Car body plants need a floor-standing, six-axis spot welding robot that comes complete with its servo-driven C-type gun, cables and hoses. It puts welds into body sides and floors on three shifts, among spatter, dust and leaking cooling water. The plants buy in large lots against their own cell standards, so floor plates, tool faces and supplies are fixed. Controller, weld inverter (500 V, 1 kHz), servo amplifiers (200 V) and water at 4 bar stand ready beside the cell.

A stopped line costs more than a robot, but rival offers are compared closely: this is a middle-priced machine. The main axes need positive end stops, and every axis must hold still when power fails. The maker is a machine builder with its own foundry and machine shop. It has no furnace for tempering aluminium, and its deburring tumbler takes sheet up to 300 mm long.

| Target | Value |
|---|---|
| Load on the tool face, gun included | 165 kg, centred up to 300 mm in front and 200 mm off the axis |
| Reach, swing axis to wrist centre | 2,651 mm |
| Working area | full circle round the base |
| Tool movement, either way | half a turn; tilt 100° |
| Speed | main axes 100°/s, wrist axes 130°/s |
| Electrode force | at least 4 kN |
| Gun opening; throat depth | at least 110 mm; 340 mm |
| Repeatability | ±0.3 mm |
| Mass with gun | at most 1,400 kg |
| Harness life | 6,000 h |
| Floor plate | eight M20 anchors at (±320, ±270) and (±270, ±320) mm |
| Tool face | six M10 on each of 92 and 125 mm circles, 63 mm centring bore |
| Electrode caps | ISO 5821, 16 mm |
| Volume | 1,500 a year |

**Design reasoning**

**What the load asks of the arm**

The load's centre may lie 225 + 300 mm out from the bend axis and 200 mm aside, a lever of 562 mm. That gives 165 × 9.81 × 0.562 = 909 N m at the wrist. At full reach the load alone asks 165 × 9.81 × 2.366 + 909 = 4,740 N m of the shoulder, and I estimate that the arm's own weight more than doubles it.

**Links that give the reach**

The shoulder stands 285 mm out and 650 mm up. The lower arm is 1,150 mm long, and the forearm runs 1,225 mm at an offset of 250 mm, so its diagonal is 1,250 mm. With 76° of forward lean, 285 + 1,150 sin 76° + 1,250 = 2,651 mm.

**Choices that shape the arm**

| Question | Chosen | Alternative, and why it loses |
|---|---|---|
| Carrying the arm's weight | spring balancer behind the shoulder | A counterweight 0.7 m behind needs 6,000 / (9.81 × 0.7) = 870 kg, which breaks the mass limit. A bare drive of 5,470 N m is too weak |
| Swing drive | hollow reducer, motor 171 mm aside | A motor on the axis blocks the harness's way up |
| Bend and twist motors | above the elbow, with shafts through the forearm | At the wrist, 2 × 9.9 kg × 9.81 × 1.2 m = 230 N m comes out of a shoulder margin of 390 |
| Swing stop | dog that slides 47 mm each way | A fixed dog stops the arm near 170°, and leaves a blind sector |
| Gun drive | 2:1 belt to a screw of 10 mm lead | At rated torque, direct drive gives 4.9 × 0.8 × 2π / 0.01 = 2.5 kN |

**The balancer**

Three nested springs pull on a crank pin 80 mm from the shoulder axis. At full lean they give about 75 kN × 0.08 m = 6 kN m. With the arm upright, the pull passes close to the axis and adds almost no moment. A closed box and a strut in the turret take the pull, because it acts beside the shoulder.

**Torque, axis by axis**

Output is motor torque × ratio × 0.8, capped by the reducer's rating.

| Axis | Needed, N m | Motor gives | Reducer rated | Top speed |
|---|---|---|---|---|
| Swing | acceleration only | 4,530 | 3,920 | 110°/s |
| Shoulder | 4,870 in front, 5,080 folded back (estimates) | 5,470 | 5,880 | 110°/s |
| Elbow | 4,370 (estimate) | 5,110 | 4,900 | 110°/s |
| Roll | 909 plus the wrist's weight | 1,095 | 1,225 | 175°/s |
| Bend | 909 plus the fork's weight | 1,287 | 1,600 | 145°/s |
| Twist | 165 × 9.81 × 0.2 = 324 | 612 | 588 | 240°/s |

The reducers' own main bearings carry the joints; at the bend, a ball bearing on the far side helps. The shoulder motor turns 110 / 6 × 215 = 3,940 rpm at top speed, but holds its rated torque only up to 1,500 rpm. Full speed is therefore for the seconds of a move.

**Three shafts in one forearm**

Roll, bend and twist run through concentric tubes of 60, 35 and 19 mm. The thin inner one could whirl at an estimated 2,900 rpm. Transfer gears of 45 and 75 teeth in the wrist keep it to 40 × 81 × 45 / 75 = 1,944 rpm; equal gears would give 3,240. The forearm's root, 160 mm outside and 138 inside, sees about 16 MPa with the load held (2,940 N m over 180 cm³).

**A gun that stays straight and insulated**

The 1.5 kW motor could push 4.9 N m × 0.8 × 2 × 2π / 0.01 m = 4.9 kN; I limit it to 4.5 rated and 6 at peak. The copper C-arm is 38 mm thick. Bending is worst in the lower holder's 30 mm shank, where it leaves the arm: 4,500 × 79 / 2,640 = 135 MPa, and 180 at peak, which calls for hard CuCrZr. The stress returns with each weld, so the shank's fatigue life is still to be worked out. Laminate pieces keep the weld current out of the frame and the ball screw. Round dowels carry the gun's moment through the frame plates. Their holes are reamed with the pieces screwed together.

**Materials and processes at 1,500 a year**

| Pieces | Material | Process, and what it asks |
|---|---|---|
| Base, turret, lower arm, wrist base | ductile iron | sand cast on cores; 1.5° draft, 4 mm stock on machined faces |
| Elbow housing, forearm, wrist fork, gun adapter, bend cover, roll guards | aluminium A356 | sand cast, machined; load carriers tempered outside |
| Gears, shaft ends | 16MnCr5 | turned, hobbed or milled, case-hardened; hobs need run-out |
| Drive tubes; balancer shell | S355 | tube with ground sockets; turned and welded |
| Pins, rod eye, cable tube, cartridges, tool flange | C45 | turned or milled; running surfaces hardened |
| Balancer rod, striker, dog | 42CrMo4 | machined ready-tempered |
| Drum, posts, brackets | S235 | laser-cut, bent or rolled; long sheet brushed, as it won't fit the tumbler |
| Forearm sleeve | 5052 | laser-cut, rolled |
| Gun frame, actuator housing, belt case | 6061-T6 | milled plate, sawn extrusion |
| C-arm, holders, shanks, bus bars | copper, hard CuCrZr where loaded | plasma-cut, milled, turned |
| Insulators, bushes | phenolic laminate | laser-cut, turned |

I buy the seven servo motors with brakes and absolute encoders, six cycloidal reducers, bearings, seals, ball screw, welding transformer, sockets and clamps.

**Two harnesses that must twist**

The motor harness rises through the 100 mm cable tube, with 900 mm of length to take the swing's twist. The weld harness, with its hoses, is too stiff for that. It rolls in a loop inside the drum round the base, and in another inside the forearm's sleeve. The drum leaves a bend radius of 98 mm for a bundle of about 38 mm, which is 2.6 diameters. That is tight, so this harness is a wearing part, and the moving bend radius that each cable and hose allows must be compared with it before release. Drum and sleeve unscrew, so that both loops can be reached.

**Assembly and service**

1. Turret, swing reducer and striker go onto the base over the cable tube.
2. The shoulder reducer, lower arm and shoulder motor follow.
3. The balancer is closed in a press and pinned. Jack screws in its cap hold the springs while a pin is fitted or drawn.
4. Elbow housing, forearm and wrist go on as one unit, then their motors.
5. Gun, harnesses and covers come last.

Grease nipples and plugs are reached from outside, except the swing's drain, which lies behind the drum. Either encoder battery can be changed while the other carries on.

**Check against the brief**

| Target | Verdict |
|---|---|
| 165 kg at the stated centre | torque not shown: on estimates, the least margin is 7%, at the shoulder folded back, so the arm's weights must be worked out piece by piece; tilting load on the reducers' bearings to be tested. The gun, about 130 kg, is centred some 400 mm in front, beyond the stated 300, but asks less of the wrist: 130 × 9.81 × 0.64 = 816 N m |
| Reach | met, 2,651 mm |
| Full circle | met, ±180° |
| Tool movement | twist met, ±200°; tilt missed in one pose: the joint gives ±120°, but a gun whose arm is turned towards the forearm from below meets the harness loop under the elbow just past 90°. Before release, the loop plate and this stretch of the weld harness must move to where the gun clears them up to 100°, whatever its twist; the model still lacks this move. The route has to be worked out, and tighter bends there could cost harness life |
| Speed | geared for 110°/s and at least 145°/s; under full load to be tested |
| Electrode force | met, 4.5 kN |
| Opening; throat | met, 130 mm; 383 mm |
| Repeatability | to be tested |
| Mass | met on an estimate of 1,230 kg; to be weighed |
| Harness life | to be tested; the tight loops are the main risk |
| Floor plate, tool face, caps | met: eight 22 mm holes at the stated places; six M10 on each circle, 63 mm bore; 16 mm caps |
| Supplies | current not shown: 40 A contacts bear each 38 A main motor, but all six motors together may take no more than 85% of their rating over a cycle, and that load has yet to be summed; water flow to be tested |
| End stops, holding | hard stops 2° past the range on the three main axes, brakes on all; the brakes' holding torque and the stops' impact to be tested |
| Three shifts among spatter, dust, water | not shown: seals, covers and a rod scraper are drawn, but the battery box and the connector plate still need gaskets, and the box's open corners must be welded shut; gear and bearing life to be calculated, sealing to be tested |
| Price | not costed; the cost at 1,500 a year must be set against rival offers |

Two more weak spots stay open. The inner shaft runs at two thirds of its estimated whirling speed, so it must be straightened and balanced, and that speed measured on a built forearm. The gun's reamed plates stay a set, so one can't be replaced alone; the buyers must be asked whether they will stock whole sets.

design.py (build123d, millimetres) builds the pieces and their assembly, and ends with product, the parts list, where each made piece names the folder of its shop programs. Its other words: bodies: what moves as one, the first standing still; joins: how the copies of a body hold; joints: a tree, each at 0 in the pose drawn; stops: copies that meet at the end of a range; loops: pins that close a linkage; couples: gears, screws, belts and cables; followers: pushed along until they touch; springs: their two ends; order: each copy with the way it comes from, and how far; show: about six seconds of the product at work; stands: false if it is held, hung or bolted down; mounted: what a wall, door or bench holds; pushed: stays until it is moved on; yearly: how many are made in a year; spec: the ratings, loads, sizes and flows of such a product; drives: what moves each axis; tools: tool points with their payload; harnesses: wires and cables with their ends, holds and runs, cut to length; tolerances: datums, sizes and fits that matter, by piece. Part 1 of 6:

FILE: design.py
"""Six-axis spot welding robot, 165 kg and 2651 mm, with a servo C-gun."""

import functools
import itertools
import math
from typing import NamedTuple

from build123d import *


X, Y, Z = Vector(1, 0, 0), Vector(0, 1, 0), Vector(0, 0, 1)
CENTRE = ((0, 0),)
PITCH = {3: 0.5, 4: 0.7, 5: 0.8, 6: 1, 8: 1.25, 10: 1.5, 12: 1.75, 16: 2, 36: 2}  # ISO 261; M36 is fine
CLEARANCE = {3: 3.4, 4: 4.5, 5: 5.5, 6: 6.6, 8: 9, 10: 11, 12: 13.5, 16: 17.5}  # ISO 273
HEAD = {3: 5.5, 4: 7, 5: 8.5, 6: 10, 8: 13, 10: 16, 12: 18, 16: 24}  # ISO 4762
SOCKET = {3: 2.5, 4: 3, 5: 4, 6: 5, 8: 6, 10: 8, 12: 10, 16: 14}  # ISO 4762
KEY = {12: (4, 1.5), 19: (6, 2.5), 24: (8, 3), 35: (10, 3)}  # DIN 6885: width, height above the shaft
SLIP = 0.04  # comes off a spigot
SEAT_PLAY = 0.02  # the seats of reducers and motors are H7
SPIGOT_PLAY = 0.14  # where both the spigot and its seat are milled
PRESS, BUSH_PRESS = 0.012, 0.08  # interference at a bearing ring, and at a bush
BUSH_OVERSIZE, ROD_PLAY = 0.07, 0.08  # of a loose bush's bore; and what comes off a rod, before its 0.03 of chrome
SQUEEZED = 0.8  # what is left of a seal's thickness
GASKET = 1
STOCK = 4  # on the machined faces of castings
DRAFT = 1.5
EDGE_BREAK = 0.3  # on cut sheet that is too long for the tumbler
BACKLASH = 0.08  # comes off each tooth


# ---------------------------------------------------------------- kinds of sizes


class Holes(NamedTuple):
    """Drilled from the face against its z. kind: "clear", "tap" or "ream"."""

    face: Location
    spots: tuple
    d: float
    depth: float
    kind: str = "clear"
    through: bool = True


class Seat(NamedTuple):
    """A milled round, standing on its floor. Within the diameter inner there is no metal to cut."""

    face: Location
    d: float
    inner: float
    high: float
    lead: float = 0
    spots: tuple = CENTRE


class Groove(Seat):
    """A narrow seat with a wall on both sides."""


class FaceSeal(NamedTuple):
    """An O-ring that lies under the face, against the wall of its recess."""

    bore: float
    cord: float

    @property
    def d(self):
        return self.bore + 2 * self.cord + 0.5

    @property
    def depth(self):
        return round(SQUEEZED * self.cord, 1)

    def recess(self, face, inner):
        return Seat(face * Pos(0, 0, -self.depth), self.d, inner, self.depth)

    def groove(self, face):
        return Groove(*self.recess(face, self.bore - 0.5))


class Pocket(NamedTuple):
    """A milled outline, standing on its floor."""

    face: Location
    corners: tuple
    high: float
    spots: tuple = CENTRE


class Bolts(NamedTuple):
    """Screws whose heads bear on the face, with the holes that they need."""

    face: Location
    spots: tuple
    m: int
    grip: float
    length: float

    @property
    def clear(self):
        return Holes(self.face, self.spots, CLEARANCE[self.m], self.grip)

    @property
    def tapped(self):
        return Holes(self.face * Pos(0, 0, -self.grip), self.spots, self.m, self.length - self.grip + 2 * PITCH[self.m], "tap", False)

    def tapped_through(self, wall):
        return self.tapped._replace(depth=wall, through=True)

    def sunk(self, depth):
        return Seat(self.face, HEAD[self.m] + 2, 0, depth, spots=self.spots)

    @property
    def places(self):
        return [self.face * Pos(*spot) for spot in self.spots]


class Dowels(NamedTuple):
    """Pins that are pressed into the piece under the face, and stand proud of it."""

    face: Location
    spots: tuple
    d: int
    length: int
    proud: float
    room: float = 1  # past each end, before the drill's point; with none, the pin is trapped between its two blind holes

    @property
    def under(self):
        return Holes(self.face, self.spots, self.d, self.length - self.proud + self.room, "ream", False)

    @property
    def over(self):
        return Holes(self.face * Rot(180, 0, 0), tuple((x, -y) for x, y in self.spots), self.d, self.proud + self.room, "ream", False)

    def through(self, wall):
        return Holes(self.face * Pos(0, 0, wall), self.spots, self.d, wall, "ream")


class Teeth(NamedTuple):
    """Involute teeth or splines, 20 degrees, from start to end along z, with a tooth on +x."""

    module: float
    count: int
    start: float = 0
    end: float = 0

    @property
    def tip(self):
        return self.module * (self.count + 2)

    def over(self, start, end):
        return self._replace(start=start, end=end)


class Mitre(NamedTuple):
    """Straight 1:1 bevel teeth with their apex at the origin."""

    module: float
    count: int
    width: float

    @property
    def cone(self):
        return self.module * self.count / math.sqrt(2)

    def point(self, along, height):
        """Diameter and z of a point at a height, in modules at the heel, above the pitch cone."""
        rise = height * self.module * along / self.cone
        return (along + rise) * math.sqrt(2), (along - rise) / math.sqrt(2)

    @property
    def blank(self):
        return [self.point(self.cone - self.width, 1), self.point(self.cone, 1), self.point(self.cone, -1.8)]


class Turned(NamedTuple):
    """Outside and inside of a round piece, as (diameter, z) from its low end."""

    outside: list
    inside: list = ()


class Sheet(NamedTuple):
    """A flat blank. holes: (x, y, d); bends: (from, to, angle), each folding what lies to its right."""

    thickness: float
    corners: list
    holes: list = ()
    bends: list = ()


class Bearing(NamedTuple):
    bore: float
    outside: float
    width: float


class Housing(NamedTuple):
    """A panel socket: the length of its cut-out, and the distance between its screws."""

    cut: float
    span: float

    @property
    def screws(self):
        return grid([-self.span / 2, self.span / 2], [-16, 16])

    def window(self, x=0, y=0, play=0):
        return oblong(x - self.cut / 2 + play, x + self.cut / 2 - play, y - 17.5 + play, y + 17.5 - play, 3)


class Motor(NamedTuple):
    """The flange's face is z = 0 and the shaft points to +z. Sockets: (mouth, way out)."""

    square: float
    flange: float
    pilot: float
    circle: float
    screw: int
    shaft: float
    reach: float
    stator: float
    brake: float
    length: float
    power: tuple
    signal: tuple
    plug: int = 23
    ribs: tuple = ()


class Reducer(NamedTuple):
    """The carrier's face is z = 0, and the unit stands on it."""

    carrier: float
    body: float
    flange: float
    case_from: float
    flange_from: float
    flange_to: float
    length: float
    bore: list
    o_ring: float


def axis(frame, origin, z, x=None):
    """A place in the frame, with its z along the given way."""
    return frame * Location(Plane(origin, x_dir=x or (Y if abs(z.X) > 0.9 else X), z_dir=z))


def polar(radius, angle):
    return radius * math.cos(math.radians(angle)), radius * math.sin(math.radians(angle))


def at_angles(d, angles):
    return tuple(polar(d / 2, angle) for angle in angles)


def ring(count, d, start=0):
    return at_angles(d, [start + 360 * k / count for k in range(count)])


def grid(xs, ys):
    return tuple((x, y) for x in xs for y in ys)


def oblong(x0, x1, y0, y1, r=0):
    return (x0, y0, r), (x1, y0, r), (x1, y1, r), (x0, y1, r)


def both_sides(corners):
    return corners + [(x, -y, r) for x, y, r in corners[::-1]]


def steps(start, *lands):
    """A stepped profile from z = start; each land is (diameter, the z where it ends)."""
    points = []
    for d, end in lands:
        points += [(d, start), (d, end)]
        start = end
    return points


def led_in(profile, size, sign=1):
    """The profile with a chamfer on each corner that can be seen from an end. sign is -1 for a bore."""
    points = []
    for k, (d, z) in enumerate(profile):
        corner = [(d, z)]
        for way, behind, ahead in ((1, profile[:k], profile[k + 1 : k + 2]), (-1, profile[:k:-1], profile[max(k - 1, 0) : k])):
            step = min([sign * (d - other) / 2 for other, _ in behind], default=3 * size)
            if d and ahead and ahead[0][0] == d and step > 0.4 and (not behind or behind[-1][1] == z):
                c = min(size, round(step / 3, 1))
                corner = [(d - 2 * sign * c, z), (d, z + way * c)][::way]
        points += corner
    return points


def turned(outside, inside=(), lead=0.5):
    return Turned(led_in(outside, lead), led_in(inside, lead, -1))


def within(place, *features):
    """The features as seen from the piece that stands at this place."""
    seen = []
    for feature in features:
        plane = Plane(place.inverse() * feature.face)
        origin, x, z = (tuple(round(v, 9) + 0.0 for v in vector) for vector in (plane.origin, plane.x_dir, plane.z_dir))
        seen.append(feature._replace(face=Location(Plane(origin, x_dir=x, z_dir=z))))
    return seen


def meshing(angle, driver, driven):
    """Where a tooth of the driven gear stands, if one of the driver's stands at this angle to the line of centres."""
    return 180 + (180 - angle * driver.count) / driven.count


def motor_bolts(place, motor):
    return Bolts(place * Pos(0, 0, -motor.flange) * Rot(180, 0, 0), ring(4, motor.circle, 45), motor.screw, motor.flange, 5 * math.ceil((motor.flange + 1.4 * motor.screw) / 5))


def case_bolts(place, reducer, spots, m, length, from_carrier_side=True):
    face = Pos(0, 0, reducer.flange_from) * Rot(180, 0, 0) if from_carrier_side else Pos(0, 0, reducer.flange_to)
    return Bolts(place * face, spots, m, reducer.flange_to - reducer.flange_from, length)


# ---------------------------------------------------------------- links and pose

SHOULDER_OUT, SHOULDER_UP = 285, 650
LOWER_ARM, ELBOW_OFFSET, FOREARM, FLANGE_OUT = 1150, 250, 1225, 225
LEAN, RISE = 30, 20

FLOOR = Location()
SHOULDER = Pos(SHOULDER_OUT, 0, SHOULDER_UP)
ARM = SHOULDER * Rot(0, -LEAN, 0)
ELBOW = ARM * Pos(0, 0, LOWER_ARM) * Rot(0, LEAN - RISE, 0)
FORE = ELBOW * Pos(0, 0, ELBOW_OFFSET)
WRIST = FORE * Pos(FOREARM, 0, 0)
HAND = WRIST * Rot(0, RISE, 0)
ROLL_LINE = axis(FORE, (0, 0, 0), X)  # z runs along the forearm
TWIST_LINE = axis(HAND, (0, 0, 0), X)  # z runs out through the flange

# ---------------------------------------------------------------- bought units

MOTOR_PILOT, SHAFT_SHOULDER = 5, 10
BEARING_ROOM = 0.2  # at each side of a rotor's bearings
MAIN_MOTOR = Motor(180, 18, 114.3, 200, 12, 35, 70, 150, 192, 232, ((112, 0, -171), X), ((72, 0, -213), X), plug=40)
WRIST_MOTOR = Motor(130, 12, 110, 145, 8, 24, 50, 105, 145, 180, ((49, 0, -165), -Z), ((0, 0, -196), -Z))
GUN_MOTOR = Motor(100, 12, 95, 115, 8, 19, 50, 160, 215, 285, ((72, 0, -190), X), ((62, 0, -255), X), ribs=(-14, 0, 14))

SWING_REDUCER = Reducer(340, 410, 470, 22, 80, 115, 135, steps(0, (112, 60), (130.2, 135)), 125)
SHOULDER_REDUCER = Reducer(310, 380, 444, 15, 70, 95, 113, steps(0, (36.2, 66), (60, 113)), 104)
ELBOW_REDUCER = Reducer(236, 290, 344, 12, 35, 60, 113, SHOULDER_REDUCER.bore, 70)
ROLL_REDUCER = Reducer(160, 190, 230, 8, 13, 33, 103, steps(0, (42, 40), (70.1, 49.95), (80.1, 62.05), (70.1, 103)), 42)
BEND_REDUCER = Reducer(140, 210, 256, 8, 60, 78, 88, steps(0, (56.1, 9.95), (66.1, 22.05), (56.1, 88)), 50)
TWIST_REDUCER = Reducer(125, 150, 196, 5, 15, 32, 44, steps(0, (36.1, 24.95), (44.1, 35.05), (36.1, 44)), 38)
O_RING_CORD = 3
MOTOR_SEALS = {MAIN_MOTOR: FaceSeal(115, 2), WRIST_MOTOR: FaceSeal(111, 2)}
HUB_SEAL, HEAD_SEAL, GEAR_CASE_SEAL, NECK_SEAL = FaceSeal(195, 3), FaceSeal(135, 3), FaceSeal(275, 3), FaceSeal(90, 3)
WRIST_HUB_SEAL, CARTRIDGE_SEAL, FLANGE_SEAL = FaceSeal(132, 2), FaceSeal(75, 1.5), FaceSeal(65, 3)

BEARING_6826, BEARING_6816, BEARING_6011 = Bearing(130, 165, 18), Bearing(80, 100, 10), Bearing(55, 90, 18)
BEARING_7209, BEARING_6806, BEARING_6005 = Bearing(45, 85, 19), Bearing(30, 42, 7), Bearing(25, 47, 12)
BEARING_6805, BEARING_6904, BEARING_3203 = Bearing(25, 37, 7), Bearing(20, 37, 9), Bearing(17, 40, 17.5)
BEARING_5010, TUBE_SEAL, CHEEK_SEAL = Bearing(50, 80, 40), Bearing(110, 150, 13), Bearing(80, 100, 7)
LARGE_WASHER, END_WASHER, SMALL_WASHER = Bearing(8.4, 42, 4), Bearing(8.4, 30, 4), Bearing(6.4, 25, 3)
WIDE_WASHER, WASHER_M12 = Bearing(6.4, 17, 3), Bearing(13, 30, 4)
CLAMP_BORE, CLAMP_ALONG, CLAMP_ACROSS, CLAMP_LOW, CLAMP_HIGH = 42.4, 30, 72, 33, 81
CLAMP_SPOTS = grid([0], [-29, 29])
BRACKET_SHEET, GUARD_SHEET = 6.35, 1.9
BEND_RADIUS, BEND_K = 1.5, 0.43  # inside radius in thicknesses, and the neutral line

# ---------------------------------------------------------------- base and axis 1

FOOT_UNDER, FOOT_TOP, PEDESTAL_D, PEDESTAL_TOP, BASE_ROOF = 3, 32, 490, 140, 105
FOOT_CORNER = [(338, 235, 100), (392, 367, 22), (255, 367, 60), (135, 316, 80)]
FOOT_WAIST = (0, 343, 300)
FOOT_PADS, FOOT_PAD_D = grid([-292, 292], [-292, 292]), 110
BOX_BACK, BOX_FRONT, BOX_HALF, BOX_TOP, TUNNEL_TOP, BOX_WALL = -490, -352, 130, 315, 150, 12
BOX_EDGE_R, BOX_CHAMFER = 3, 1
BOX_SIDE = axis(FLOOR, (0, -BOX_HALF, FOOT_UNDER), -Y) * Rot(-DRAFT, 0, 0)
SWING_AT = Pos(0, 0, 135)
SWING_CARRIER_BOLTS = Bolts(axis(FLOOR, (0, 0, BASE_ROOF), -Z), ring(18, 290, 10), 16, 30, 55)
SWING_CASE_BOLTS = case_bolts(SWING_AT, SWING_REDUCER, ring(24, 440, 7.5), 12, 55)
# Grease enters at the turret's roof, and leaves under the reducer through its carrier and the pedestal
SWING_DRAIN, DRAIN_SEAL = Rot(0, 0, -100), FaceSeal(7, 1.5)
SWING_OUTLET_AT, SWING_DRAIN_AT = SWING_DRAIN * SWING_AT * Pos(161, 0), SWING_DRAIN * axis(FLOOR, (240.5, 0, 124), X)
# A striker under the reducer's flange pushes a dog along a slot in the pedestal, and stops 2 degrees past half a turn either way
STRIKER_IN, STRIKER_THICK, STRIKER_BAR = 206, 30, 35
STRIKER_AT = axis(SWING_AT, (STRIKER_IN, 0, SWING_REDUCER.flange_from), X, Z)
STRIKER = both_sides([(-72, -14, 2), (-STRIKER_BAR, -14, 5), (-STRIKER_BAR, -45, 2), (0, -45, 2)])
STRIKER_BOLTS = Bolts(SWING_CASE_BOLTS.face * Pos(0, 0, STRIKER_BAR), [SWING_CASE_BOLTS.spots[k] for k in (0, -1)], SWING_CASE_BOLTS.m, SWING_CASE_BOLTS.grip + STRIKER_BAR, SWING_CASE_BOLTS.length + STRIKER_BAR)
DOG_SUNK, DOG_HIGH, DOG_HALF, DOG_TRAVEL, DOG_SLOT_HALF = 14, 30.5, 25, 47, 23
DOG_AT = Pos(-205, 0, PEDESTAL_TOP - DOG_SUNK)
DOG = oblong(0.2 - DOG_SLOT_HALF, DOG_SLOT_HALF - 0.2, -DOG_HALF, DOG_HALF, 6)
CABLE_TUBE_AT, CABLE_WAY = Pos(0, 0, 130), 100
TUBE_GROOVE, TUBE_GROOVE_UP = 107.2, 15
CABLE_TUBE = turned(steps(0, (119.8, 5), (111.9, TUBE_GROOVE_UP - 2), (TUBE_GROOVE, TUBE_GROOVE_UP + 2), (111.9, 25), (TUBE_SEAL.bore, 242)), steps(0, (CABLE_WAY, 242)), 1)

SWING_WHEEL_TEETH, SWING_PINION_TEETH = Teeth(3, 91, 0, 28), Teeth(3, 23, 55, 87)
SWING_CENTRES = SWING_WHEEL_TEETH.module * (SWING_WHEEL_TEETH.count + SWING_PINION_TEETH.count) / 2
SWING_WHEEL_AT = axis(FLOOR, (0, 0, 290), Z, Y)
SWING_WHEEL = turned(steps(0, (SWING_WHEEL_TEETH.tip, 28), (140, 40)), steps(0, (BEARING_6826.bore, 40)))
SWING_WHEEL_BOLTS = Bolts(SWING_WHEEL_AT * Pos(0, 0, 28), ring(6, 160), 8, 28, 40)
SWING_PINION = turned(steps(0, (56, 55), (SWING_PINION_TEETH.tip, 87)), steps(0, (MAIN_MOTOR.shaft, 61), (44, 87)))
SWING_MOTOR_UP = 385
SWING_MOTOR_AT = axis(FLOOR, (0, SWING_CENTRES, SWING_MOTOR_UP), -Z, -X)
SWING_ROTOR_AT = axis(FLOOR, (0, SWING_CENTRES, SWING_MOTOR_UP), -Z, Y) * Rot(0, 0, meshing(0, SWING_WHEEL_TEETH, SWING_PINION_TEETH))

DRUM_R, DRUM_LOW, DRUM_HEIGHT, DRUM_SWEEP, DRUM_GAP = 329, 34, 256, 155, 0.2
DRUM_COLUMNS, DRUM_ROWS = (2.6, 148.5), (-100, 0, 100)
LINER_SHEET, LINER_FROM, LINER_SWEEP = 7.94, 5, 141  # the weld harness slides on it
DRUM_MIDDLE = Pos(0, 0, DRUM_LOW + DRUM_HEIGHT / 2)
DRUM_AT = [DRUM_MIDDLE * Rot(over, 0, DRUM_GAP) for over in (0, 180)]
DRUM_HOLES = grid(DRUM_COLUMNS, DRUM_ROWS)  # angle, z
POST_ANGLES = [side * (DRUM_GAP + angle) for side in (1, -1) for angle in DRUM_COLUMNS]
POST_SHEET, POST_HALF, POST_FOOT, POST_LENGTH = BRACKET_SHEET, 10, 32, 272
POST_ARC = math.pi / 2 * (BEND_RADIUS + BEND_K) * POST_SHEET
POST_BEND = POST_FOOT + POST_ARC / 2
POST = Sheet(POST_SHEET, oblong(0, POST_LENGTH, -POST_HALF, POST_HALF, 3), [(12, 0, CLEARANCE[8])], [((POST_BEND, -POST_HALF), (POST_BEND, POST_HALF), 90)])
POST_OUT = POST_FOOT + (BEND_RADIUS + 1) * POST_SHEET
POST_R = math.sqrt(DRUM_R**2 - POST_HALF**2) - POST_OUT
POST_AT = [Rot(0, 0, angle) * Pos(POST_R, 0, FOOT_TOP) for angle in POST_ANGLES]
POST_BOLTS = Bolts(Pos(0, 0, FOOT_TOP + POST_SHEET), at_angles(2 * (POST_R + 12), POST_ANGLES), 8, POST_SHEET, 20)
POST_CUTS = [Holes(axis(FLOOR, (POST_OUT, 0, DRUM_MIDDLE.position.Z - FOOT_TOP), X), grid([0], DRUM_ROWS), 6, POST_SHEET, "tap")]

PANEL_SHEET, PANEL_HALF, PANEL_HIGH = 4.76, 120, 150
PANEL_AT = axis(FLOOR, (BOX_BACK, 0, 160), -X, -Y)
PANEL_BOLTS = Bolts(PANEL_AT * Pos(0, 0, PANEL_SHEET), grid([-110, 110], [-138, -46, 46, 138]), 6, PANEL_SHEET, 16)
HAN_10B, HAN_16B = Housing(60, 83), Housing(82, 103)  # heavy-duty bulkhead housings
PANEL_SOCKETS, POWER_SOCKET = grid([-50, 50], [8, 58]), (35, 108)
SOCKETS = [*[(HAN_10B, spot) for spot in PANEL_SOCKETS], (HAN_16B, POWER_SOCKET)]
PANEL_UNIONS, UNION_D = grid([-40, 10], [-110, -65]), 20
SOCKET_BOLTS = Bolts(PANEL_AT * Pos(0, 0, PANEL_SHEET + 4), tuple((x + u, y + v) for size, (x, y) in SOCKETS for u, v in size.screws), 4, 4, 8)
PANEL = Sheet(PANEL_SHEET, oblong(-PANEL_HALF, PANEL_HALF, -PANEL_HIGH, PANEL_HIGH, 8), [(*spot, CLEARANCE[6]) for spot in PANEL_BOLTS.spots] + [(*spot, UNION_D + 0.4) for spot in PANEL_UNIONS])
PANEL_CUTS = within(PANEL_AT, SOCKET_BOLTS.tapped_through(PANEL_SHEET))

BATTERY_AT = BOX_SIDE * Pos(-400, 86, 0)
BATTERY_BOX_SIZE = (170, 100, 70)
BATTERY_BOX_AT = BATTERY_AT * Pos(0, 0, BATTERY_BOX_SIZE[2] + GUARD_SHEET) * Rot(180, 0, 0)
BATTERY_BOX_BOLTS = Bolts(BATTERY_AT * Pos(0, 0, BATTERY_BOX_SIZE[2] + GUARD_SHEET), grid([-70, 70], [0]), 6, GUARD_SHEET, 12)
BOARD_SIZE, BOARD_SPOTS, BOARD_LIFT = (76, 60, 1.6), grid([-33, 33], [-25, 25]), 8
CELL_ROWS, CELL_PEG_D = (9, -9), 2.64  # Keystone 2460 holders
CELL_PEGS = [(23.24 * end, row - 6 * end) for row in CELL_ROWS for end in (-1, 1)]
BOARD_AT = BATTERY_AT * Pos(20, 0, BOARD_LIFT)
BOARD_BOLTS = Bolts(BOARD_AT * Pos(0, 0, BOARD_SIZE[2]), BOARD_SPOTS, 3, BOARD_SIZE[2], 6)
BATTERY_LEAD_HOLE = (-42, 0)
GROMMET = turned(steps(-18, (20.4, 0), (26, 3)), steps(-18, (15, 3)), 1)
BOX_WALL_INSIDE = BOX_FRONT - 20
LOOP_R, LOOP_ANGLE = 284, 138  # the weld harness's loop in the drum
BASE_CLAMP_AT = Rot(0, 0, LOOP_ANGLE) * axis(FLOOR, (LOOP_R, 0, FOOT_TOP), Z, Y)
TUNNEL_CLAMP_AT = axis(FLOOR, (BOX_WALL_INSIDE, -58, 120), -X, Z)  # its screws face the connector plate's opening

# ---------------------------------------------------------------- turret and axis 2

DISC_UNDER, DISC_TOP, TURRET_ROOF, DISC_LUG_ANGLE = 294, 310, 330, 18
TURRET_OUTSIDE = [(484, 246), (488, DISC_UNDER, 22), (670, DISC_UNDER), (669, DISC_TOP, 5), (548, DISC_TOP, 20), (486, 348, 20), (200, 348, 8), (190, 370, 5)]
TURRET_INSIDE = [(402, 246), (400, TURRET_ROOF, 8), (157, TURRET_ROOF), (157, 344), (142, 344), (142, 358), (116, 358), (116, 370)]
RING_D, RING_FACE, RING_BACK, SHOULDER_MOTOR_FACE = 464, 10, 42, 62
SHOULDER_FACE = -85
SHOULDER_AT = axis(SHOULDER, (0, SHOULDER_FACE, 0), Y)
SHOULDER_CARRIER_AT = axis(ARM, (0, SHOULDER_FACE, 0), Y)
SHOULDER_MOTOR_AT = axis(SHOULDER, (0, SHOULDER_MOTOR_FACE, 0), -Y, -Z)
SHOULDER_CASE_BOLTS = case_bolts(SHOULDER_AT, SHOULDER_REDUCER, ring(24, 414), 12, 45)
BOWL_D, BOWL_FLOOR = 330, -125
SHOULDER_CARRIER_BOLTS = Bolts(axis(ARM, (0, BOWL_FLOOR + 2, 0), -Y), at_angles(264, [*range(-145, -69, 15), *range(-53, 53, 15), 130, 145]), 16, 38, 65)
SHOULDER_WALL = [(72, 305), (300, 305), (296, 400, 30), (400, 470), (285, 650), (66, 600)]
SHOULDER_RIBS, SHOULDER_RIB = (144, 228), [(-110, 305), (-40, 418, 10), (30, 418), (30, 305)]
# The balancer pulls beside the shoulder, so a closed box carries it, and a strut ties it to the yoke.
SHOULDER_BOX, SHOULDER_BOX_WALL = [(306, 104, 284, 170), (365, 104, 285, 165), (400, 104, 298, 162), (435, 108, 324, 156), (528, 118, 420, 140)], 16  # z, back, front, far side
SHOULDER_COLLAR = [(306, 60), (296, 132, 6), (262, 132, 6), (256, 60)]
SADDLE_TOP, SADDLE_BORE = (SHOULDER_UP, 140, 430, 122), 280  # the box's sides run on into the collar, and leave no notch under it
YOKE_STRUT, STRUT_HALF = [(-170, -20), (-10, -31), (75, 12), (150, 30), (150, 84), (75, 56, 60)], 36
STOP_LUG, STOP_THICK = Rot(0, -54, 0), 36
# the faces of the lower arm's lug, 2 degrees past each end of its range
STOPS = [(SHOULDER * Rot(0, 78, 0) * STOP_LUG, -1), (SHOULDER * Rot(0, -62, 0) * STOP_LUG * Pos(0, 0, STOP_THICK), 1)]
STOP_RADIUS, STOP_SIDE, STOP_HALF = 243, -50, 17
PAD_SIZE = (32, 14)
STOP_HORN = [(210, PAD_SIZE[1], 0), (262, PAD_SIZE[1], 4), (250, 70, 150), (215, 135, 12), (165, 125, 0)]
STOP_PAD_AT = [axis(place, (STOP_RADIUS, STOP_SIDE, side * PAD_SIZE[1]), Z * -side) for place, side in STOPS]

BALANCER_SIDE, TRUNNION, CRANK = -190, (-260, 635), 80
YOKE_OUTSIDE = [(-275, 305), (-275, 440, 40), (-372, 540, 90), (-372, 805, 155), (-8, 805, 155), (-8, 540, 90), (-105, 440, 40), (-105, 305)]
YOKE_INSIDE, YOKE_WINDOW = oblong(-348, -32, 458, 790, 142), oblong(-246, -131, 352, 432, 20)
YOKE_SIDE = [(-165, 300), (-185, 440, 60), (-290, 500, 40), (-335, 630, 80), (-300, 815), (-205, 815), (-130, 735, 80), (-10, 690, 70), (-10, 300)]
YOKE_BOSS, YOKE_RIB_FACE = 195, 381
TRUNNION_AT = [axis(FLOOR, (TRUNNION[0], BALANCER_SIDE + side * YOKE_BOSS, TRUNNION[1]), Y * side) for side in (-1, 1)]
PIN_D, PIN_HEAD = 40, 8
TRUNNION_PIN = turned(steps(-56, (PIN_D - SLIP, 0), (88, PIN_HEAD)), lead=1)
CRANK_FACE, CRANK_GAP, CRANK_PAD_D, CRANK_PAD_HIGH = -258, (-216, -164), 68, 2
CRANK_PIN_AT = axis(ARM, (-CRANK, CRANK_FACE, 0), -Y)
CRANK_PIN = turned(steps(-120, (BEARING_5010.bore, 0), (88, PIN_HEAD)), lead=1)
PIN_BOLTS = [Bolts(place * Pos(0, 0, PIN_HEAD), ring(4, 70, 45), 8, PIN_HEAD, 20) for place in (*TRUNNION_AT, CRANK_PIN_AT)]

BRACKET_ARC = math.pi / 2 * (BEND_RADIUS + BEND_K) * BRACKET_SHEET
BRACKET_CORNER = (BEND_RADIUS + 1) * BRACKET_SHEET
TURRET_BRACKET_FOOT = 46
TURRET_BRACKET_AT = axis(FLOOR, (0, -280, DISC_TOP), Z, -Y)
TURRET_BRACKET_BOLTS = Bolts(TURRET_BRACKET_AT * Pos(0, 0, BRACKET_SHEET), grid([18], [15, 70]), 8, BRACKET_SHEET, 20)
TURRET_BRACKET = Sheet(
    BRACKET_SHEET,
    [(0, -45, 6), (135, -45, 20), (145, -215, 10), (228, -215, 10), (228, 45, 10), (135, 90, 30), (0, 90, 6)],
    [(*spot, CLEARANCE[8]) for spot in TURRET_BRACKET_BOLTS.spots],
    [((TURRET_BRACKET_FOOT + BRACKET_ARC / 2, -45), (TURRET_BRACKET_FOOT + BRACKET_ARC / 2, 90), 90)],
)
TURRET_CLAMP_AT = [axis(TURRET_BRACKET_AT, (TURRET_BRACKET_FOOT + BRACKET_CORNER, along, 138), X, Y) for along in (-190, 15)]

# ---------------------------------------------------------------- balancer

CRANK_CENTRE = (ARM * Pos(-CRANK, BALANCER_SIDE, 0)).position
TRUNNION_CENTRE = Vector(TRUNNION[0], BALANCER_SIDE, TRUNNION[1])
BALANCER_SPAN = (CRANK_CENTRE - TRUNNION_CENTRE).length
BALANCER = axis(FLOOR, TRUNNION_CENTRE, (CRANK_CENTRE - TRUNNION_CENTRE).normalized(), Y)  # z runs to the rod's eye
SHELL_D, SHELL_BORE, SHELL_BACK, SHELL_FRONT = 278, 254, -200, 205
SHELL = turned(steps(SHELL_BACK, (SHELL_D, SHELL_FRONT)), steps(SHELL_BACK, (SHELL_BORE, SHELL_FRONT)), 1)
SPRING_BACK, SPRING_FRONT = -170, 199
ROD_BUSH = Bearing(50, 56, 36)
SHELL_HEAD = turned([*steps(SPRING_FRONT, (SHELL_BORE - 0.4, SHELL_FRONT), (SHELL_D, 212)), (200, 232), (100, 236), (90, 245)], steps(SPRING_FRONT, (ROD_BUSH.bore + 2, 209), (ROD_BUSH.outside, 245)))
SHELL_CAP = turned([(190, -232), (236, -222), (242, -212), *steps(-212, (SHELL_D, SHELL_BACK), (SHELL_BORE - 0.4, -196))], [(0, -232), (0, -222), (180, -222), (222, -212), (228, -196)], 1)
SHELL_CAP_BOLTS = Bolts(BALANCER * Pos(0, 0, -212) * Rot(180, 0, 0), ring(8, 266, 22.5), 5, 12, 20)
TRUNNION_FLAT, TRUNNION_BUSH = 133, Bearing(PIN_D, 46, 20)
TRUNNION_BOSS_AT = [axis(BALANCER, (side * TRUNNION_FLAT, 0, 0), X * side) for side in (-1, 1)]
TRUNNION_BOSS = turned(steps(0, (75, 16), (60, 23)), steps(0, (41, 3), (TRUNNION_BUSH.outside, 23)))
# Plate and eye are tightened against the rod's shoulders with 600 N m: about 100 kN, more than the springs ever pull.
# Even without that preload the stress swings by only 20 MPa each way in the round reliefs
ROD_BACK, ROD_SHOULDER, ROD_FRONT, ROD_TIP = -160, -110, 285, 328
ROD_THREAD, RELIEF_D, RELIEF_WIDTH, RELIEF_R, ROD_FLATS = 36, 31, 7, 2.5, 46
ROD_RELIEFS = (ROD_SHOULDER - RELIEF_WIDTH, ROD_FRONT)
SPRING_PLATE = Turned(led_in([(180, -198), (220, -183), *steps(-183, (250, SPRING_BACK), (80, ROD_SHOULDER))], 1), steps(-198, (54, ROD_BACK), (ROD_THREAD, ROD_SHOULDER)))
BALANCER_ROD = turned(steps(ROD_BACK, (ROD_THREAD, ROD_SHOULDER), (ROD_BUSH.bore - ROD_PLAY, ROD_FRONT), (ROD_THREAD, ROD_TIP)), lead=1)
# Three nested springs of peeled bar, the middle one wound the other way. They are preset, and see 720 MPa at most
OUTER_SPRING, MIDDLE_SPRING, INNER_SPRING = (dict(wire=wire, outer=outer, active_coils=coils) for wire, outer, coils in ((33, 248, 5.25), (25, 176, 8), (18, 120, 12)))
SPRING_FREE = 475  # 43 kN with the arm upright, 75 kN and 6 kN m at full lean
EYE_AT = axis(BALANCER, (0, 0, BALANCER_SPAN), X, -Z)
EYE_D, EYE_WIDTH, EYE_SHANK, EYE_LENGTH = 120, 46, 60, BALANCER_SPAN - ROD_FRONT
EYE_SPACER = turned(steps(BEARING_5010.width / 2, (58, 25.9)), steps(BEARING_5010.width / 2, (BEARING_5010.bore + 0.1, 25.9)), 0.3)

# ---------------------------------------------------------------- lower arm and axis 3

# z, back, front, inner side, outer side, and the front chamfer's width and depth
BEAM = [
    (-140, -45, 128, -92, -152, 24, 10),
    (-40, -52, 194, -92, -204, 52, 32),
    (60, -66, 211, -92, -258, 72, 46),
    (160, -72, 212, -94, -299, 84, 49),
    (260, -60, 204, -103, -321, 88, 47),
    (360, -61, 191, -119, -334, 88, 45),
    (460, -68, 175, -138, -346, 86, 43),
    (560, -76, 159, -157, -357, 83, 42),
    (660, -84, 143, -176, -366, 79, 42),
    (760, -92, 127, -195, -373, 74, 42),
    (860, -98, 113, -214, -377, 66, 40),
    (960, -103, 106, -232, -377, 54, 34),
    (1060, -110, 110, -248, -374, 46, 26),
    (1160, -116, 116, -262, -370, 44, 22),
]
BEAM_WALL, BEAM_HOLLOW = 9, slice(3, 12)
HUB_D, HUB_FACE, HUB_RIM = 400, -80, -160
HEAD_D, HEAD_FACE, HEAD_CAP = 284, -295, -382
BEAM_WINDOW, BEAM_CORE_HOLES = (520, 124, 58), (400, 700)
ELBOW_FACE, ELBOW_FLANGE, ELBOW_MOTOR_FACE = -300, -240, -153
ELBOW_AT = axis(ELBOW, (0, ELBOW_FACE, 0), Y)
ELBOW_CARRIER_AT = axis(ARM, (0, ELBOW_FACE, LOWER_ARM), Y)
ELBOW_MOTOR_AT = axis(ELBOW, (0, ELBOW_MOTOR_FACE, 0), -Y, -Z)
ELBOW_CASE_BOLTS = case_bolts(ELBOW_AT, ELBOW_REDUCER, ring(20, 318, 9), 12, 50)
ELBOW_GROUPS, ELBOW_CIRCLE = (35, 155, 275), 176
ELBOW_CARRIER_BOLTS = Bolts(axis(ARM, (0, HEAD_CAP + 16, LOWER_ARM), -Y), at_angles(ELBOW_CIRCLE, [group + step for group in ELBOW_GROUPS for step in (-27, -9, 9, 27)]), 16, 66, 90)
ARM_PLATES = [(-352, (275, 375)), (-392, (660, 860))]  # face, and z of the two bosses
ARM_PLATE_AT = [axis(ARM, (0, face, 0), -Y) for face, _ in ARM_PLATES]
ARM_PLATE_BOLTS = [Bolts(place * Pos(0, 0, BRACKET_SHEET), grid([0], rows), 10, BRACKET_SHEET, 20) for place, (_, rows) in zip(ARM_PLATE_AT, ARM_PLATES)]
LOWER_PLATE, UPPER_PLATE = (Sheet(BRACKET_SHEET, oblong(-75, 42, rows[0] - 20, rows[1] + 20, 8), [(0, row, CLEARANCE[10]) for row in rows]) for _, rows in ARM_PLATES)
ARM_CLAMP_AT = [place * Pos(-28, along, BRACKET_SHEET) * Rot(0, 0, 90) for place, along in zip(ARM_PLATE_AT, (322, 800))]
BUFFER_SEAT, BUFFER_THICK, BUFFER = 110, 12, oblong(-25, 25, -45, 45, 4)
BUFFER_AT = [axis(ARM, (side * BUFFER_SEAT, -300, 958), X * side, Y * side) for side in (1, -1)]
BUFFER_BOLTS = [Bolts(place * Pos(0, 0, 3), grid([-14, 14], [35]), 6, 3, 12) for place in BUFFER_AT]
ARM_BOSS_AT = axis(ARM, (50, -378, 951), -Y)

# ---------------------------------------------------------------- elbow housing and forearm

GEAR_CASE_BACK, GEAR_CASE_FLOOR, GEAR_CASE_FRONT, GEAR_CASE_BORE, FOREARM_FLANGE_D = 170, 196, 290, 274, 324
# z, back, front, near side, far side, corner radius
ELBOW_NECK = [(-135, 60, 146, -204, 10, 20), (-55, 60, 176, -204, 96, 26), (25, 60, 218, -204, 112, 30), (105, 60, 256, -200, 112, 30), (185, 60, 266, -184, 104, 30), (265, 60, 262, -164, 90, 30)]
# The shelf between the motor bays carries the swing's moment into the reducer's boss, through a haunch
SHELF_BACK, SHELF_UNDER, SHELF_TOP = 112, 70, 102
SHELF_HAUNCH = [(-165, 0), (-150, 0), (-95, SHELF_UNDER, 40), (-66, SHELF_UNDER), (-66, SHELF_TOP), (-95, SHELF_TOP, 40), (-160, 160), (-165, 160)]
BAY_FOOT, BAY_SLOPE = (50, 160), 25  # the edge of the wall beside the wrist motors
BAY_BLEND = 60  # that edge carries the forearm's weight in tension, and sweeps up into the gear case without a notch
# A lug beside the reducer meets the lower arm's buffers, 2 degrees past each end of the range
ELBOW_STOPS, ELBOW_LUG = (68.5, -172), [(364, -212), (444, -212), (440, -320, 6), (368, -320, 6)]
ELBOW_LUG_FOOT = [(*polar(160, -28), 0), (*polar(234, 10), 60), (*polar(234, 38), 200), (*polar(234, 66), 30), (*polar(160, 96), 0), (*polar(166, 55), 0), (*polar(166, 14), 0)]
WRIST_CENTRES, TWIST_SEAT, BEND_BEARING, ROLL_BEARING = 90, 192, 266, 298
ROLL_WHEEL_TEETH, ROLL_PINION_TEETH = Teeth(2, 63, 261, 279), Teeth(2, 27, 80, 100)
BEND_WHEEL_TEETH, BEND_PINION_TEETH = Teeth(2, 57, 234, 252), Teeth(2, 33, 53, 73)
TWIST_WHEEL_TEETH, TWIST_PINION_TEETH = Teeth(2, 52, 207, 225), Teeth(2, 38, 26, 46)
WRIST_TRAINS = [(53, ROLL_WHEEL_TEETH, ROLL_PINION_TEETH), (-53, BEND_WHEEL_TEETH, BEND_PINION_TEETH), (180, TWIST_WHEEL_TEETH, TWIST_PINION_TEETH)]
WRIST_MOTOR_SPOTS = at_angles(2 * WRIST_CENTRES, [angle for angle, _, _ in WRIST_TRAINS])
WRIST_MOTOR_AT = [ROLL_LINE * Pos(*spot, GEAR_CASE_BACK) * Rot(0, 0, 90) for spot in WRIST_MOTOR_SPOTS]
WRIST_ROTOR_AT = [place * Rot(0, 0, angle - 90 + meshing(-angle, wheel, pinion)) for place, (angle, wheel, pinion) in zip(WRIST_MOTOR_AT, WRIST_TRAINS)]
ROLL_PINION, BEND_PINION, TWIST_PINION = (turned(steps(0, (44, teeth.start), (teeth.tip, teeth.end)), steps(0, (WRIST_MOTOR.shaft, 41), (32, teeth.end))) for _, _, teeth in WRIST_TRAINS)

ROLL_SPLINE, BEND_SPLINE, TWIST_SPLINE = Teeth(1.5, 34, 0, 28), Teeth(1, 27, 0, 24), Teeth(1, 17, 0, 22)
ROLL_MINOR, BEND_MINOR, TWIST_MINOR = (spline.module * (spline.count - 1.6) for spline in (ROLL_SPLINE, BEND_SPLINE, TWIST_SPLINE))
ROLL_WHEEL = turned(steps(261, (ROLL_WHEEL_TEETH.tip, 279), (64, ROLL_BEARING)), steps(261, (ROLL_MINOR, ROLL_BEARING)))
BEND_WHEEL = turned(steps(234, (BEND_WHEEL_TEETH.tip, 252), (33.5, BEND_BEARING)), steps(234, (BEND_MINOR, BEND_BEARING)), 0.3)
TWIST_WHEEL = turned(steps(TWIST_SEAT, (BEARING_6005.bore + PRESS, 204), (31, 207), (TWIST_WHEEL_TEETH.tip, 225)), steps(TWIST_SEAT, (TWIST_MINOR, 225)), 0.3)
ROLL_CLIP, BEND_CLIP, MITRE_CLIP, TWIST_CLIP = Bearing(51, 61, 2), Bearing(27.6, 35, 1.5), Bearing(42.5, 52, 1.75), Bearing(23.9, 28.5, 1.2)  # DIN 471
BORE_CLIP = Bearing(38.6, 43.2, 1.5)
ROLL_TUBE, BEND_TUBE, TWIST_TUBE = Bearing(54.325, 60.325, 530), Bearing(28.925, 34.925, 784), Bearing(13.05, 19.05, 916)
ROLL_COLLAR, BEND_COLLAR, TWIST_COLLAR = 74, 55, 44  # from an end's tip to its tube
ROLL_SOCKET, BEND_SOCKET, TWIST_SOCKET, SPIGOT_LENGTH = 54.6, 29.2, 13.3, 30  # ground into the tubes, they hold the ends in line for welding
ROLL_TIP, BEND_TIP, TWIST_TIP = 256, 230, 192
ROLL_END = turned(steps(0, (ROLL_SPLINE.tip, 2.9), (ROLL_CLIP.bore, 5), (ROLL_SPLINE.tip, 28), (46.5, 42), (55 + PRESS, 60), (62, ROLL_COLLAR), (ROLL_SOCKET - SLIP, ROLL_COLLAR + SPIGOT_LENGTH)), steps(0, (42 - PRESS, 17), (38, ROLL_COLLAR + SPIGOT_LENGTH)))
BORE_CLIP_GROOVE = (BORE_CLIP.outside, BEND_BEARING - ROLL_TIP - BORE_CLIP.width - 0.1, BEND_BEARING - ROLL_TIP)
BEND_END = turned(steps(0, (BEND_SPLINE.tip, 2.4), (BEND_CLIP.bore, 4), (BEND_SPLINE.tip, 24), (24.2, 36), (30 + PRESS, 43), (33.5, BEND_COLLAR), (BEND_SOCKET - SLIP, BEND_COLLAR + SPIGOT_LENGTH)), steps(0, (21, BEND_COLLAR + SPIGOT_LENGTH)), 0.3)
TWIST_END = turned(steps(0, (TWIST_SPLINE.tip, 22), (14, 34), (19.4, TWIST_COLLAR - 2.5)) + [(14.4, TWIST_COLLAR)] + steps(TWIST_COLLAR, (TWIST_SOCKET - SLIP, TWIST_COLLAR + SPIGOT_LENGTH)), lead=0.3)  # its weld is dressed flush

FOREARM_FLANGE, BELL_FACE = 316, 985
FOREARM_OUTSIDE = [(FOREARM_FLANGE_D, FOREARM_FLANGE), (272, FOREARM_FLANGE), (200, FOREARM_FLANGE + 6, 20), (160, 400, 100), (156, 815, 30), (230, 872, 30), (230, BELL_FACE + STOCK)]
FOREARM_INSIDE = [(78, 282), (78, 328), (160, 332, 10), (138, 400, 100), (136, 822, 30), (182, 872, 20), (182, BELL_FACE + STOCK)]
FOREARM_FEED_PAD = [(-36, 297), (-24, 285, 6), (24, 285, 6), (36, 297)]  # leads the riser's metal across the flange to the tube's root
FOREARM_MOUNTS = [((79, 172, 715), True), ((79, 202, 715), True), ((115, 200, 895), False)]  # radius, angle and z of the tapped holes for the user's fittings
FOREARM_BOLTS = Bolts(ROLL_LINE * Pos(0, 0, FOREARM_FLANGE), ring(12, 300, 15), 10, 26, 45)
SLEEVE_FROM, SLEEVE_LENGTH, SLEEVE_SWEEP, SLEEVE_SHEET = 290, 322, 179.5, 7.94
SLEEVE_AT = [ROLL_LINE * Pos(0, 0, SLEEVE_FROM + SLEEVE_LENGTH / 2) * Rot(0, 0, middle - SLEEVE_SWEEP / 2) for middle in (180, 0)]
SLEEVE_HOLES = grid([SLEEVE_SWEEP / 2 + step for step in (-60, 0, 60)], [13 - SLEEVE_LENGTH / 2])  # angle, z
SLEEVE_WINDOW = (22, 72, -108, -8)  # from and to in angle and z

# ---------------------------------------------------------------- wrist

ROLL_FACE, BEND_FACE, TWIST_FACE = -207, -62, 207
ROLL_AT, BEND_CARRIER_AT = axis(WRIST, (ROLL_FACE, 0, 0), -X), axis(WRIST, (0, BEND_FACE, 0), -Y)
BEND_AT, TWIST_AT = axis(HAND, (0, BEND_FACE, 0), -Y), axis(HAND, (TWIST_FACE, 0, 0), -X)
ROLL_CASE_BOLTS = case_bolts(ROLL_AT, ROLL_REDUCER, ring(16, 210, 11.25), 8, 40)
ROLL_CARRIER_BOLTS = Bolts(axis(WRIST, (ROLL_FACE + 20, 0, 0), X), ring(12, 138, 15), 10, 20, 35)
BEND_CASE_BOLTS = case_bolts(BEND_AT, BEND_REDUCER, ring(16, 234, 11.25), 8, 35, False)
BEND_CIRCLE = 116
BEND_CARRIER_BOLTS = Bolts(BEND_CARRIER_AT * Pos(0, 0, 75), at_angles(BEND_CIRCLE, range(-135, 136, 30)), 10, 75, 90)
BEND_DOWELS = Dowels(BEND_CARRIER_AT, ring(2, BEND_CIRCLE, 90), 10, 32, 16, room=0)
# Grease goes from the cover's nipple through the reducer to the mitres, and out at the hub's plug
BEND_GREASE_WAYS = Holes(BEND_CARRIER_AT * Pos(0, 0, BEND_REDUCER.length), ring(6, 77), 6, BEND_REDUCER.length)
TWIST_CASE_BOLTS = case_bolts(TWIST_AT, TWIST_REDUCER, ring(16, 175)[1:], 8, 35)
WRIST_HUB_D, WRIST_HUB_FAR, WRIST_NECK_D, WRIST_LUG = 148, 56, 106, 122
NECK_CORE, MITRE_ROOM, MITRE_ROOM_END = 76, 79, -16
FORK_GAP, DISC_D, DISC_FACE, CHEEK_FLOOR, CHEEK_FACE, TWIST_FLOOR, TWIST_HOUSING = (-69, 59), 286, -151, 87, 111, 162, 175
# x, near side, far side, half height, corner radius
FORK_BRIDGE = [(40, -140, 100, 118, 60), (75, -136, 100, 112, 66), (110, -120, 98, 102, 78), (145, -98, 95, 95, 88)]
FORK_RIBS, FORK_RIB = (-36, 36), [(84, -100), (84, -149, 8), (142, -106, 3), (142, -90)]
GASKET_GAP = SQUEEZED * GASKET
UNDER_COVER = Pos(0, 0, -(GASKET + GASKET_GAP) / 2)
DISC_AT, CHEEK_AT = axis(HAND, (0, DISC_FACE, 0), -Y), axis(HAND, (0, CHEEK_FACE, 0), Y)
BEND_COVER_AT, CHEEK_COVER_AT = (face * Pos(0, 0, GASKET_GAP) for face in (DISC_AT, CHEEK_AT))
BEND_COVER = Turned([(258.9, -3), (259.9, -2.5), (259.9, 0), (DISC_D, 0), (DISC_D, 9), (278, 13), (222, 14), (212, 24), (196, 28), (40, 31), (30, 34)], [(250, -3), (244, 4), (208, 5), (192, 19), (0, 19), (0, 34)])
BEND_COVER_BOLTS = Bolts(BEND_COVER_AT * Pos(0, 0, 8), ring(6, 272, 30), 5, 8 + GASKET_GAP, 20)
BEND_GASKET = Bearing(260, DISC_D, GASKET)

LARGE_MITRE, SMALL_MITRE = Mitre(3, 24, 13), Mitre(2.5, 18, 9)
LARGE_BACK, SMALL_BACK = LARGE_MITRE.blank[-1][1], SMALL_MITRE.blank[-1][1]
LARGE_TOE, SMALL_TOE = LARGE_MITRE.blank[0][1], SMALL_MITRE.blank[0][1]
NECK_BEARINGS, CROSS_BEARINGS = (52, 71), (40, 71)
NECK_SHIM, CROSS_SHIM = Bearing(45.1, 55, 0.5), Bearing(20.1, 28, 0.5)  # DIN 988
MITRE_SEAL, MITRE_SEAL_BACK = Bearing(45, 75, 8), 110  # on the bend drive mitre's ground tail, it keeps the wrist's grease out of the drive tubes
BEND_DRIVE_MITRE = turned(LARGE_MITRE.blank + steps(LARGE_BACK, (55, NECK_BEARINGS[0] - NECK_SHIM.width), (45 + PRESS, 90), (MITRE_CLIP.bore, 91.85), (44.9, 125)), steps(LARGE_TOE, (42, 30), (37 - PRESS, 48), (33, 100), (BEND_MINOR, 125)))
BEND_OUTPUT_MITRE = turned(LARGE_MITRE.blank + steps(LARGE_BACK, (40, 64), (24.2, 80), (BEND_SPLINE.tip, 100)))
TWIST_DRIVE_MITRE = turned(SMALL_MITRE.blank + steps(SMALL_BACK, (28.5, 34), (25 + PRESS, 48), (TWIST_CLIP.bore, 49.3), (24.9, 62)), steps(SMALL_TOE, (TWIST_MINOR, 62)), 0.3)
CROSS_MITRE = turned(SMALL_MITRE.blank + steps(SMALL_BACK, (25, CROSS_BEARINGS[0] - CROSS_SHIM.width), (20 + PRESS, 79), (14, 91), (TWIST_SPLINE.tip, 106)), lead=0.3)
TWIST_OUTPUT_MITRE = turned(SMALL_MITRE.blank + steps(SMALL_BACK, (25, 44), (14, 58), (TWIST_SPLINE.tip, 70)), lead=0.3)
TRANSFER_WHEEL_TEETH, TRANSFER_PINION_TEETH = Teeth(2, 75, 91, 107), Teeth(2, 45, 91, 107)
TRANSFER_CENTRES = TRANSFER_WHEEL_TEETH.count + TRANSFER_PINION_TEETH.count

TRANSFER_WHEEL, TRANSFER_PINION = (turned(steps(80, (25, 91), (teeth.tip, 107)), steps(80, (TWIST_MINOR, 107)), 0.3) for teeth in (TRANSFER_WHEEL_TEETH, TRANSFER_PINION_TEETH))
TRANSFER_PHASE = meshing(-RISE, TRANSFER_WHEEL_TEETH, TRANSFER_PINION_TEETH)
CARTRIDGE_AT = [axis(WRIST, (0, 0, 0), Y), axis(HAND, (TRANSFER_CENTRES, 0, 0), Y)]
CROSS_AT = [CARTRIDGE_AT[0], CARTRIDGE_AT[1] * Rot(0, 0, TRANSFER_PHASE)]
BEND_DRIVE_AT, TWIST_DRIVE_AT = (axis(WRIST, (0, 0, 0), -X) * Rot(0, 0, 180 / mitre.count) for mitre in (LARGE_MITRE, SMALL_MITRE))
BEND_OUTPUT_AT = axis(WRIST, (0, 0, 0), -Y)
TWIST_OUTPUT_AT = axis(HAND, (TRANSFER_CENTRES, 0, 0), X) * Rot(0, 0, 180 / SMALL_MITRE.count - TRANSFER_PHASE)
CARTRIDGE_NOSE, CARTRIDGE_LAND = 52, (CROSS_BEARINGS[0] + BEARING_6904.width, CROSS_BEARINGS[1])
CARTRIDGE = turned(steps(40, (CARTRIDGE_NOSE - SLIP, WRIST_HUB_FAR), (BEARING_6816.bore + PRESS, 80)), steps(40, (BEARING_6904.outside - PRESS, CARTRIDGE_LAND[0]), (32, CARTRIDGE_LAND[1]), (BEARING_6904.outside - PRESS, 80)))
# The end screw clamps gear, inner rings and spacer solid. The spacer is ground to match the cartridge's land, for 0.1 kN of preload
CROSS_SPACER = turned(steps(CARTRIDGE_LAND[0], (25, CARTRIDGE_LAND[1])), steps(CARTRIDGE_LAND[0], (CROSS_SHIM.bore, CARTRIDGE_LAND[1])), 0.3)
CARTRIDGE_BOLTS = [Bolts(place * Pos(0, 0, 80), ring(6, 66, 30), 6, 24, 35) for place in CARTRIDGE_AT]
CHEEK_ROOM, CHEEK_OUTSIDE = (160, 99), (188, 110)  # diameters round the wheel and the pinion
CHEEK_SHEET, CHEEK_BEARING = 15.88, 69
CHEEK_BOLTS = Bolts(CHEEK_COVER_AT * Pos(0, 0, CHEEK_SHEET), (*at_angles(174, (80, 145, 215, 280)), (140, 56), (140, -56)), 5, CHEEK_SHEET + GASKET_GAP, 25)
CHEEK_EDGE = [(-94, -116, 92), (174, -62, 30)]
CHEEK_COVER = Sheet(CHEEK_SHEET, [*CHEEK_EDGE, (174, 90, 20), (-94, 98, 92)], [(*spot, CLEARANCE[5]) for spot in CHEEK_BOLTS.spots])
CHEEK_GASKET = Sheet(GASKET, both_sides(CHEEK_EDGE), CHEEK_COVER.holes)
CHEEK_GASKET_WINDOW = both_sides([(-80, -104, 79), (169, -38, 48)])
FORK_CLAMP_AT = CHEEK_COVER_AT * Pos(112, 40, CHEEK_SHEET) * Rot(0, 0, -15)

TOOL_PILOT = 63
TOOL_FLANGE = turned(steps(204, (160, FLANGE_OUT)), steps(204, (TWIST_REDUCER.carrier, TWIST_FACE), (FLANGE_SEAL.d, TWIST_FACE + FLANGE_SEAL.depth), (0, 219), (TOOL_PILOT, FLANGE_OUT)))
TOOL_FLANGE_BOLTS = Bolts(TWIST_LINE * Pos(0, 0, 216), at_angles(102, [middle + step for middle in (30, 150, 210, 330) for step in (-10, 10)]), 8, 9, 20)
TWIST_DOWELS = Dowels(TWIST_LINE * Pos(0, 0, TWIST_FACE), ring(2, 106, 75), 8, 20, 10)

ROLL_RING_FRONT, ROLL_RING_EXIT, ROLL_LOOP_R = 670, -55, 122
ROLL_RING = [(286, 606), (300, 606), (296, ROLL_RING_FRONT, 6), (168, ROLL_RING_FRONT), (167, 662), (283, 661, 5)]
ROLL_FIN_AT = axis(ROLL_LINE * Rot(0, 0, ROLL_RING_EXIT), (ROLL_LOOP_R, CLAMP_LOW, ROLL_RING_FRONT), -Y, Z) * Rot(0, DRAFT, 0)
RING_CLAMP_AT = ROLL_FIN_AT * Pos(24, 0, 0)
BAR_SHEET = 9.53
ROLL_BAR_AT = axis(WRIST, (-172, WRIST_LUG + BAR_SHEET, 0), -Y, -X)
ROLL_BAR_BEND = FOREARM - 172 - ROLL_RING_FRONT + (BRACKET_ARC / 2 - BRACKET_CORNER) * BAR_SHEET / BRACKET_SHEET
ROLL_BAR_BOLTS = Bolts(axis(WRIST, (-190, WRIST_LUG + BAR_SHEET, 0), Y), grid([0], [-18, 18]), 8, BAR_SHEET, 25)
ROLL_RING_BOLTS = [Bolts(ROLL_LINE * Pos(0, 0, ROLL_RING_FRONT + BAR_SHEET), grid([95], [13 * side, 30 * side]), 8, BAR_SHEET, 18) for side in (1, -1)]
ROLL_BAR = Sheet(BAR_SHEET, oblong(0, ROLL_BAR_BEND + 38, -40, 40, 5), [(18, side, CLEARANCE[8]) for side in (-18, 18)], [((ROLL_BAR_BEND, -40), (ROLL_BAR_BEND, 40), 90)])
BAR_CLAMP_AT = axis(WRIST, (-290, WRIST_LUG + BAR_SHEET, 0), Y)

ELBOW_PAD_FACE, ELBOW_BRACKET_FACE = -205, -402
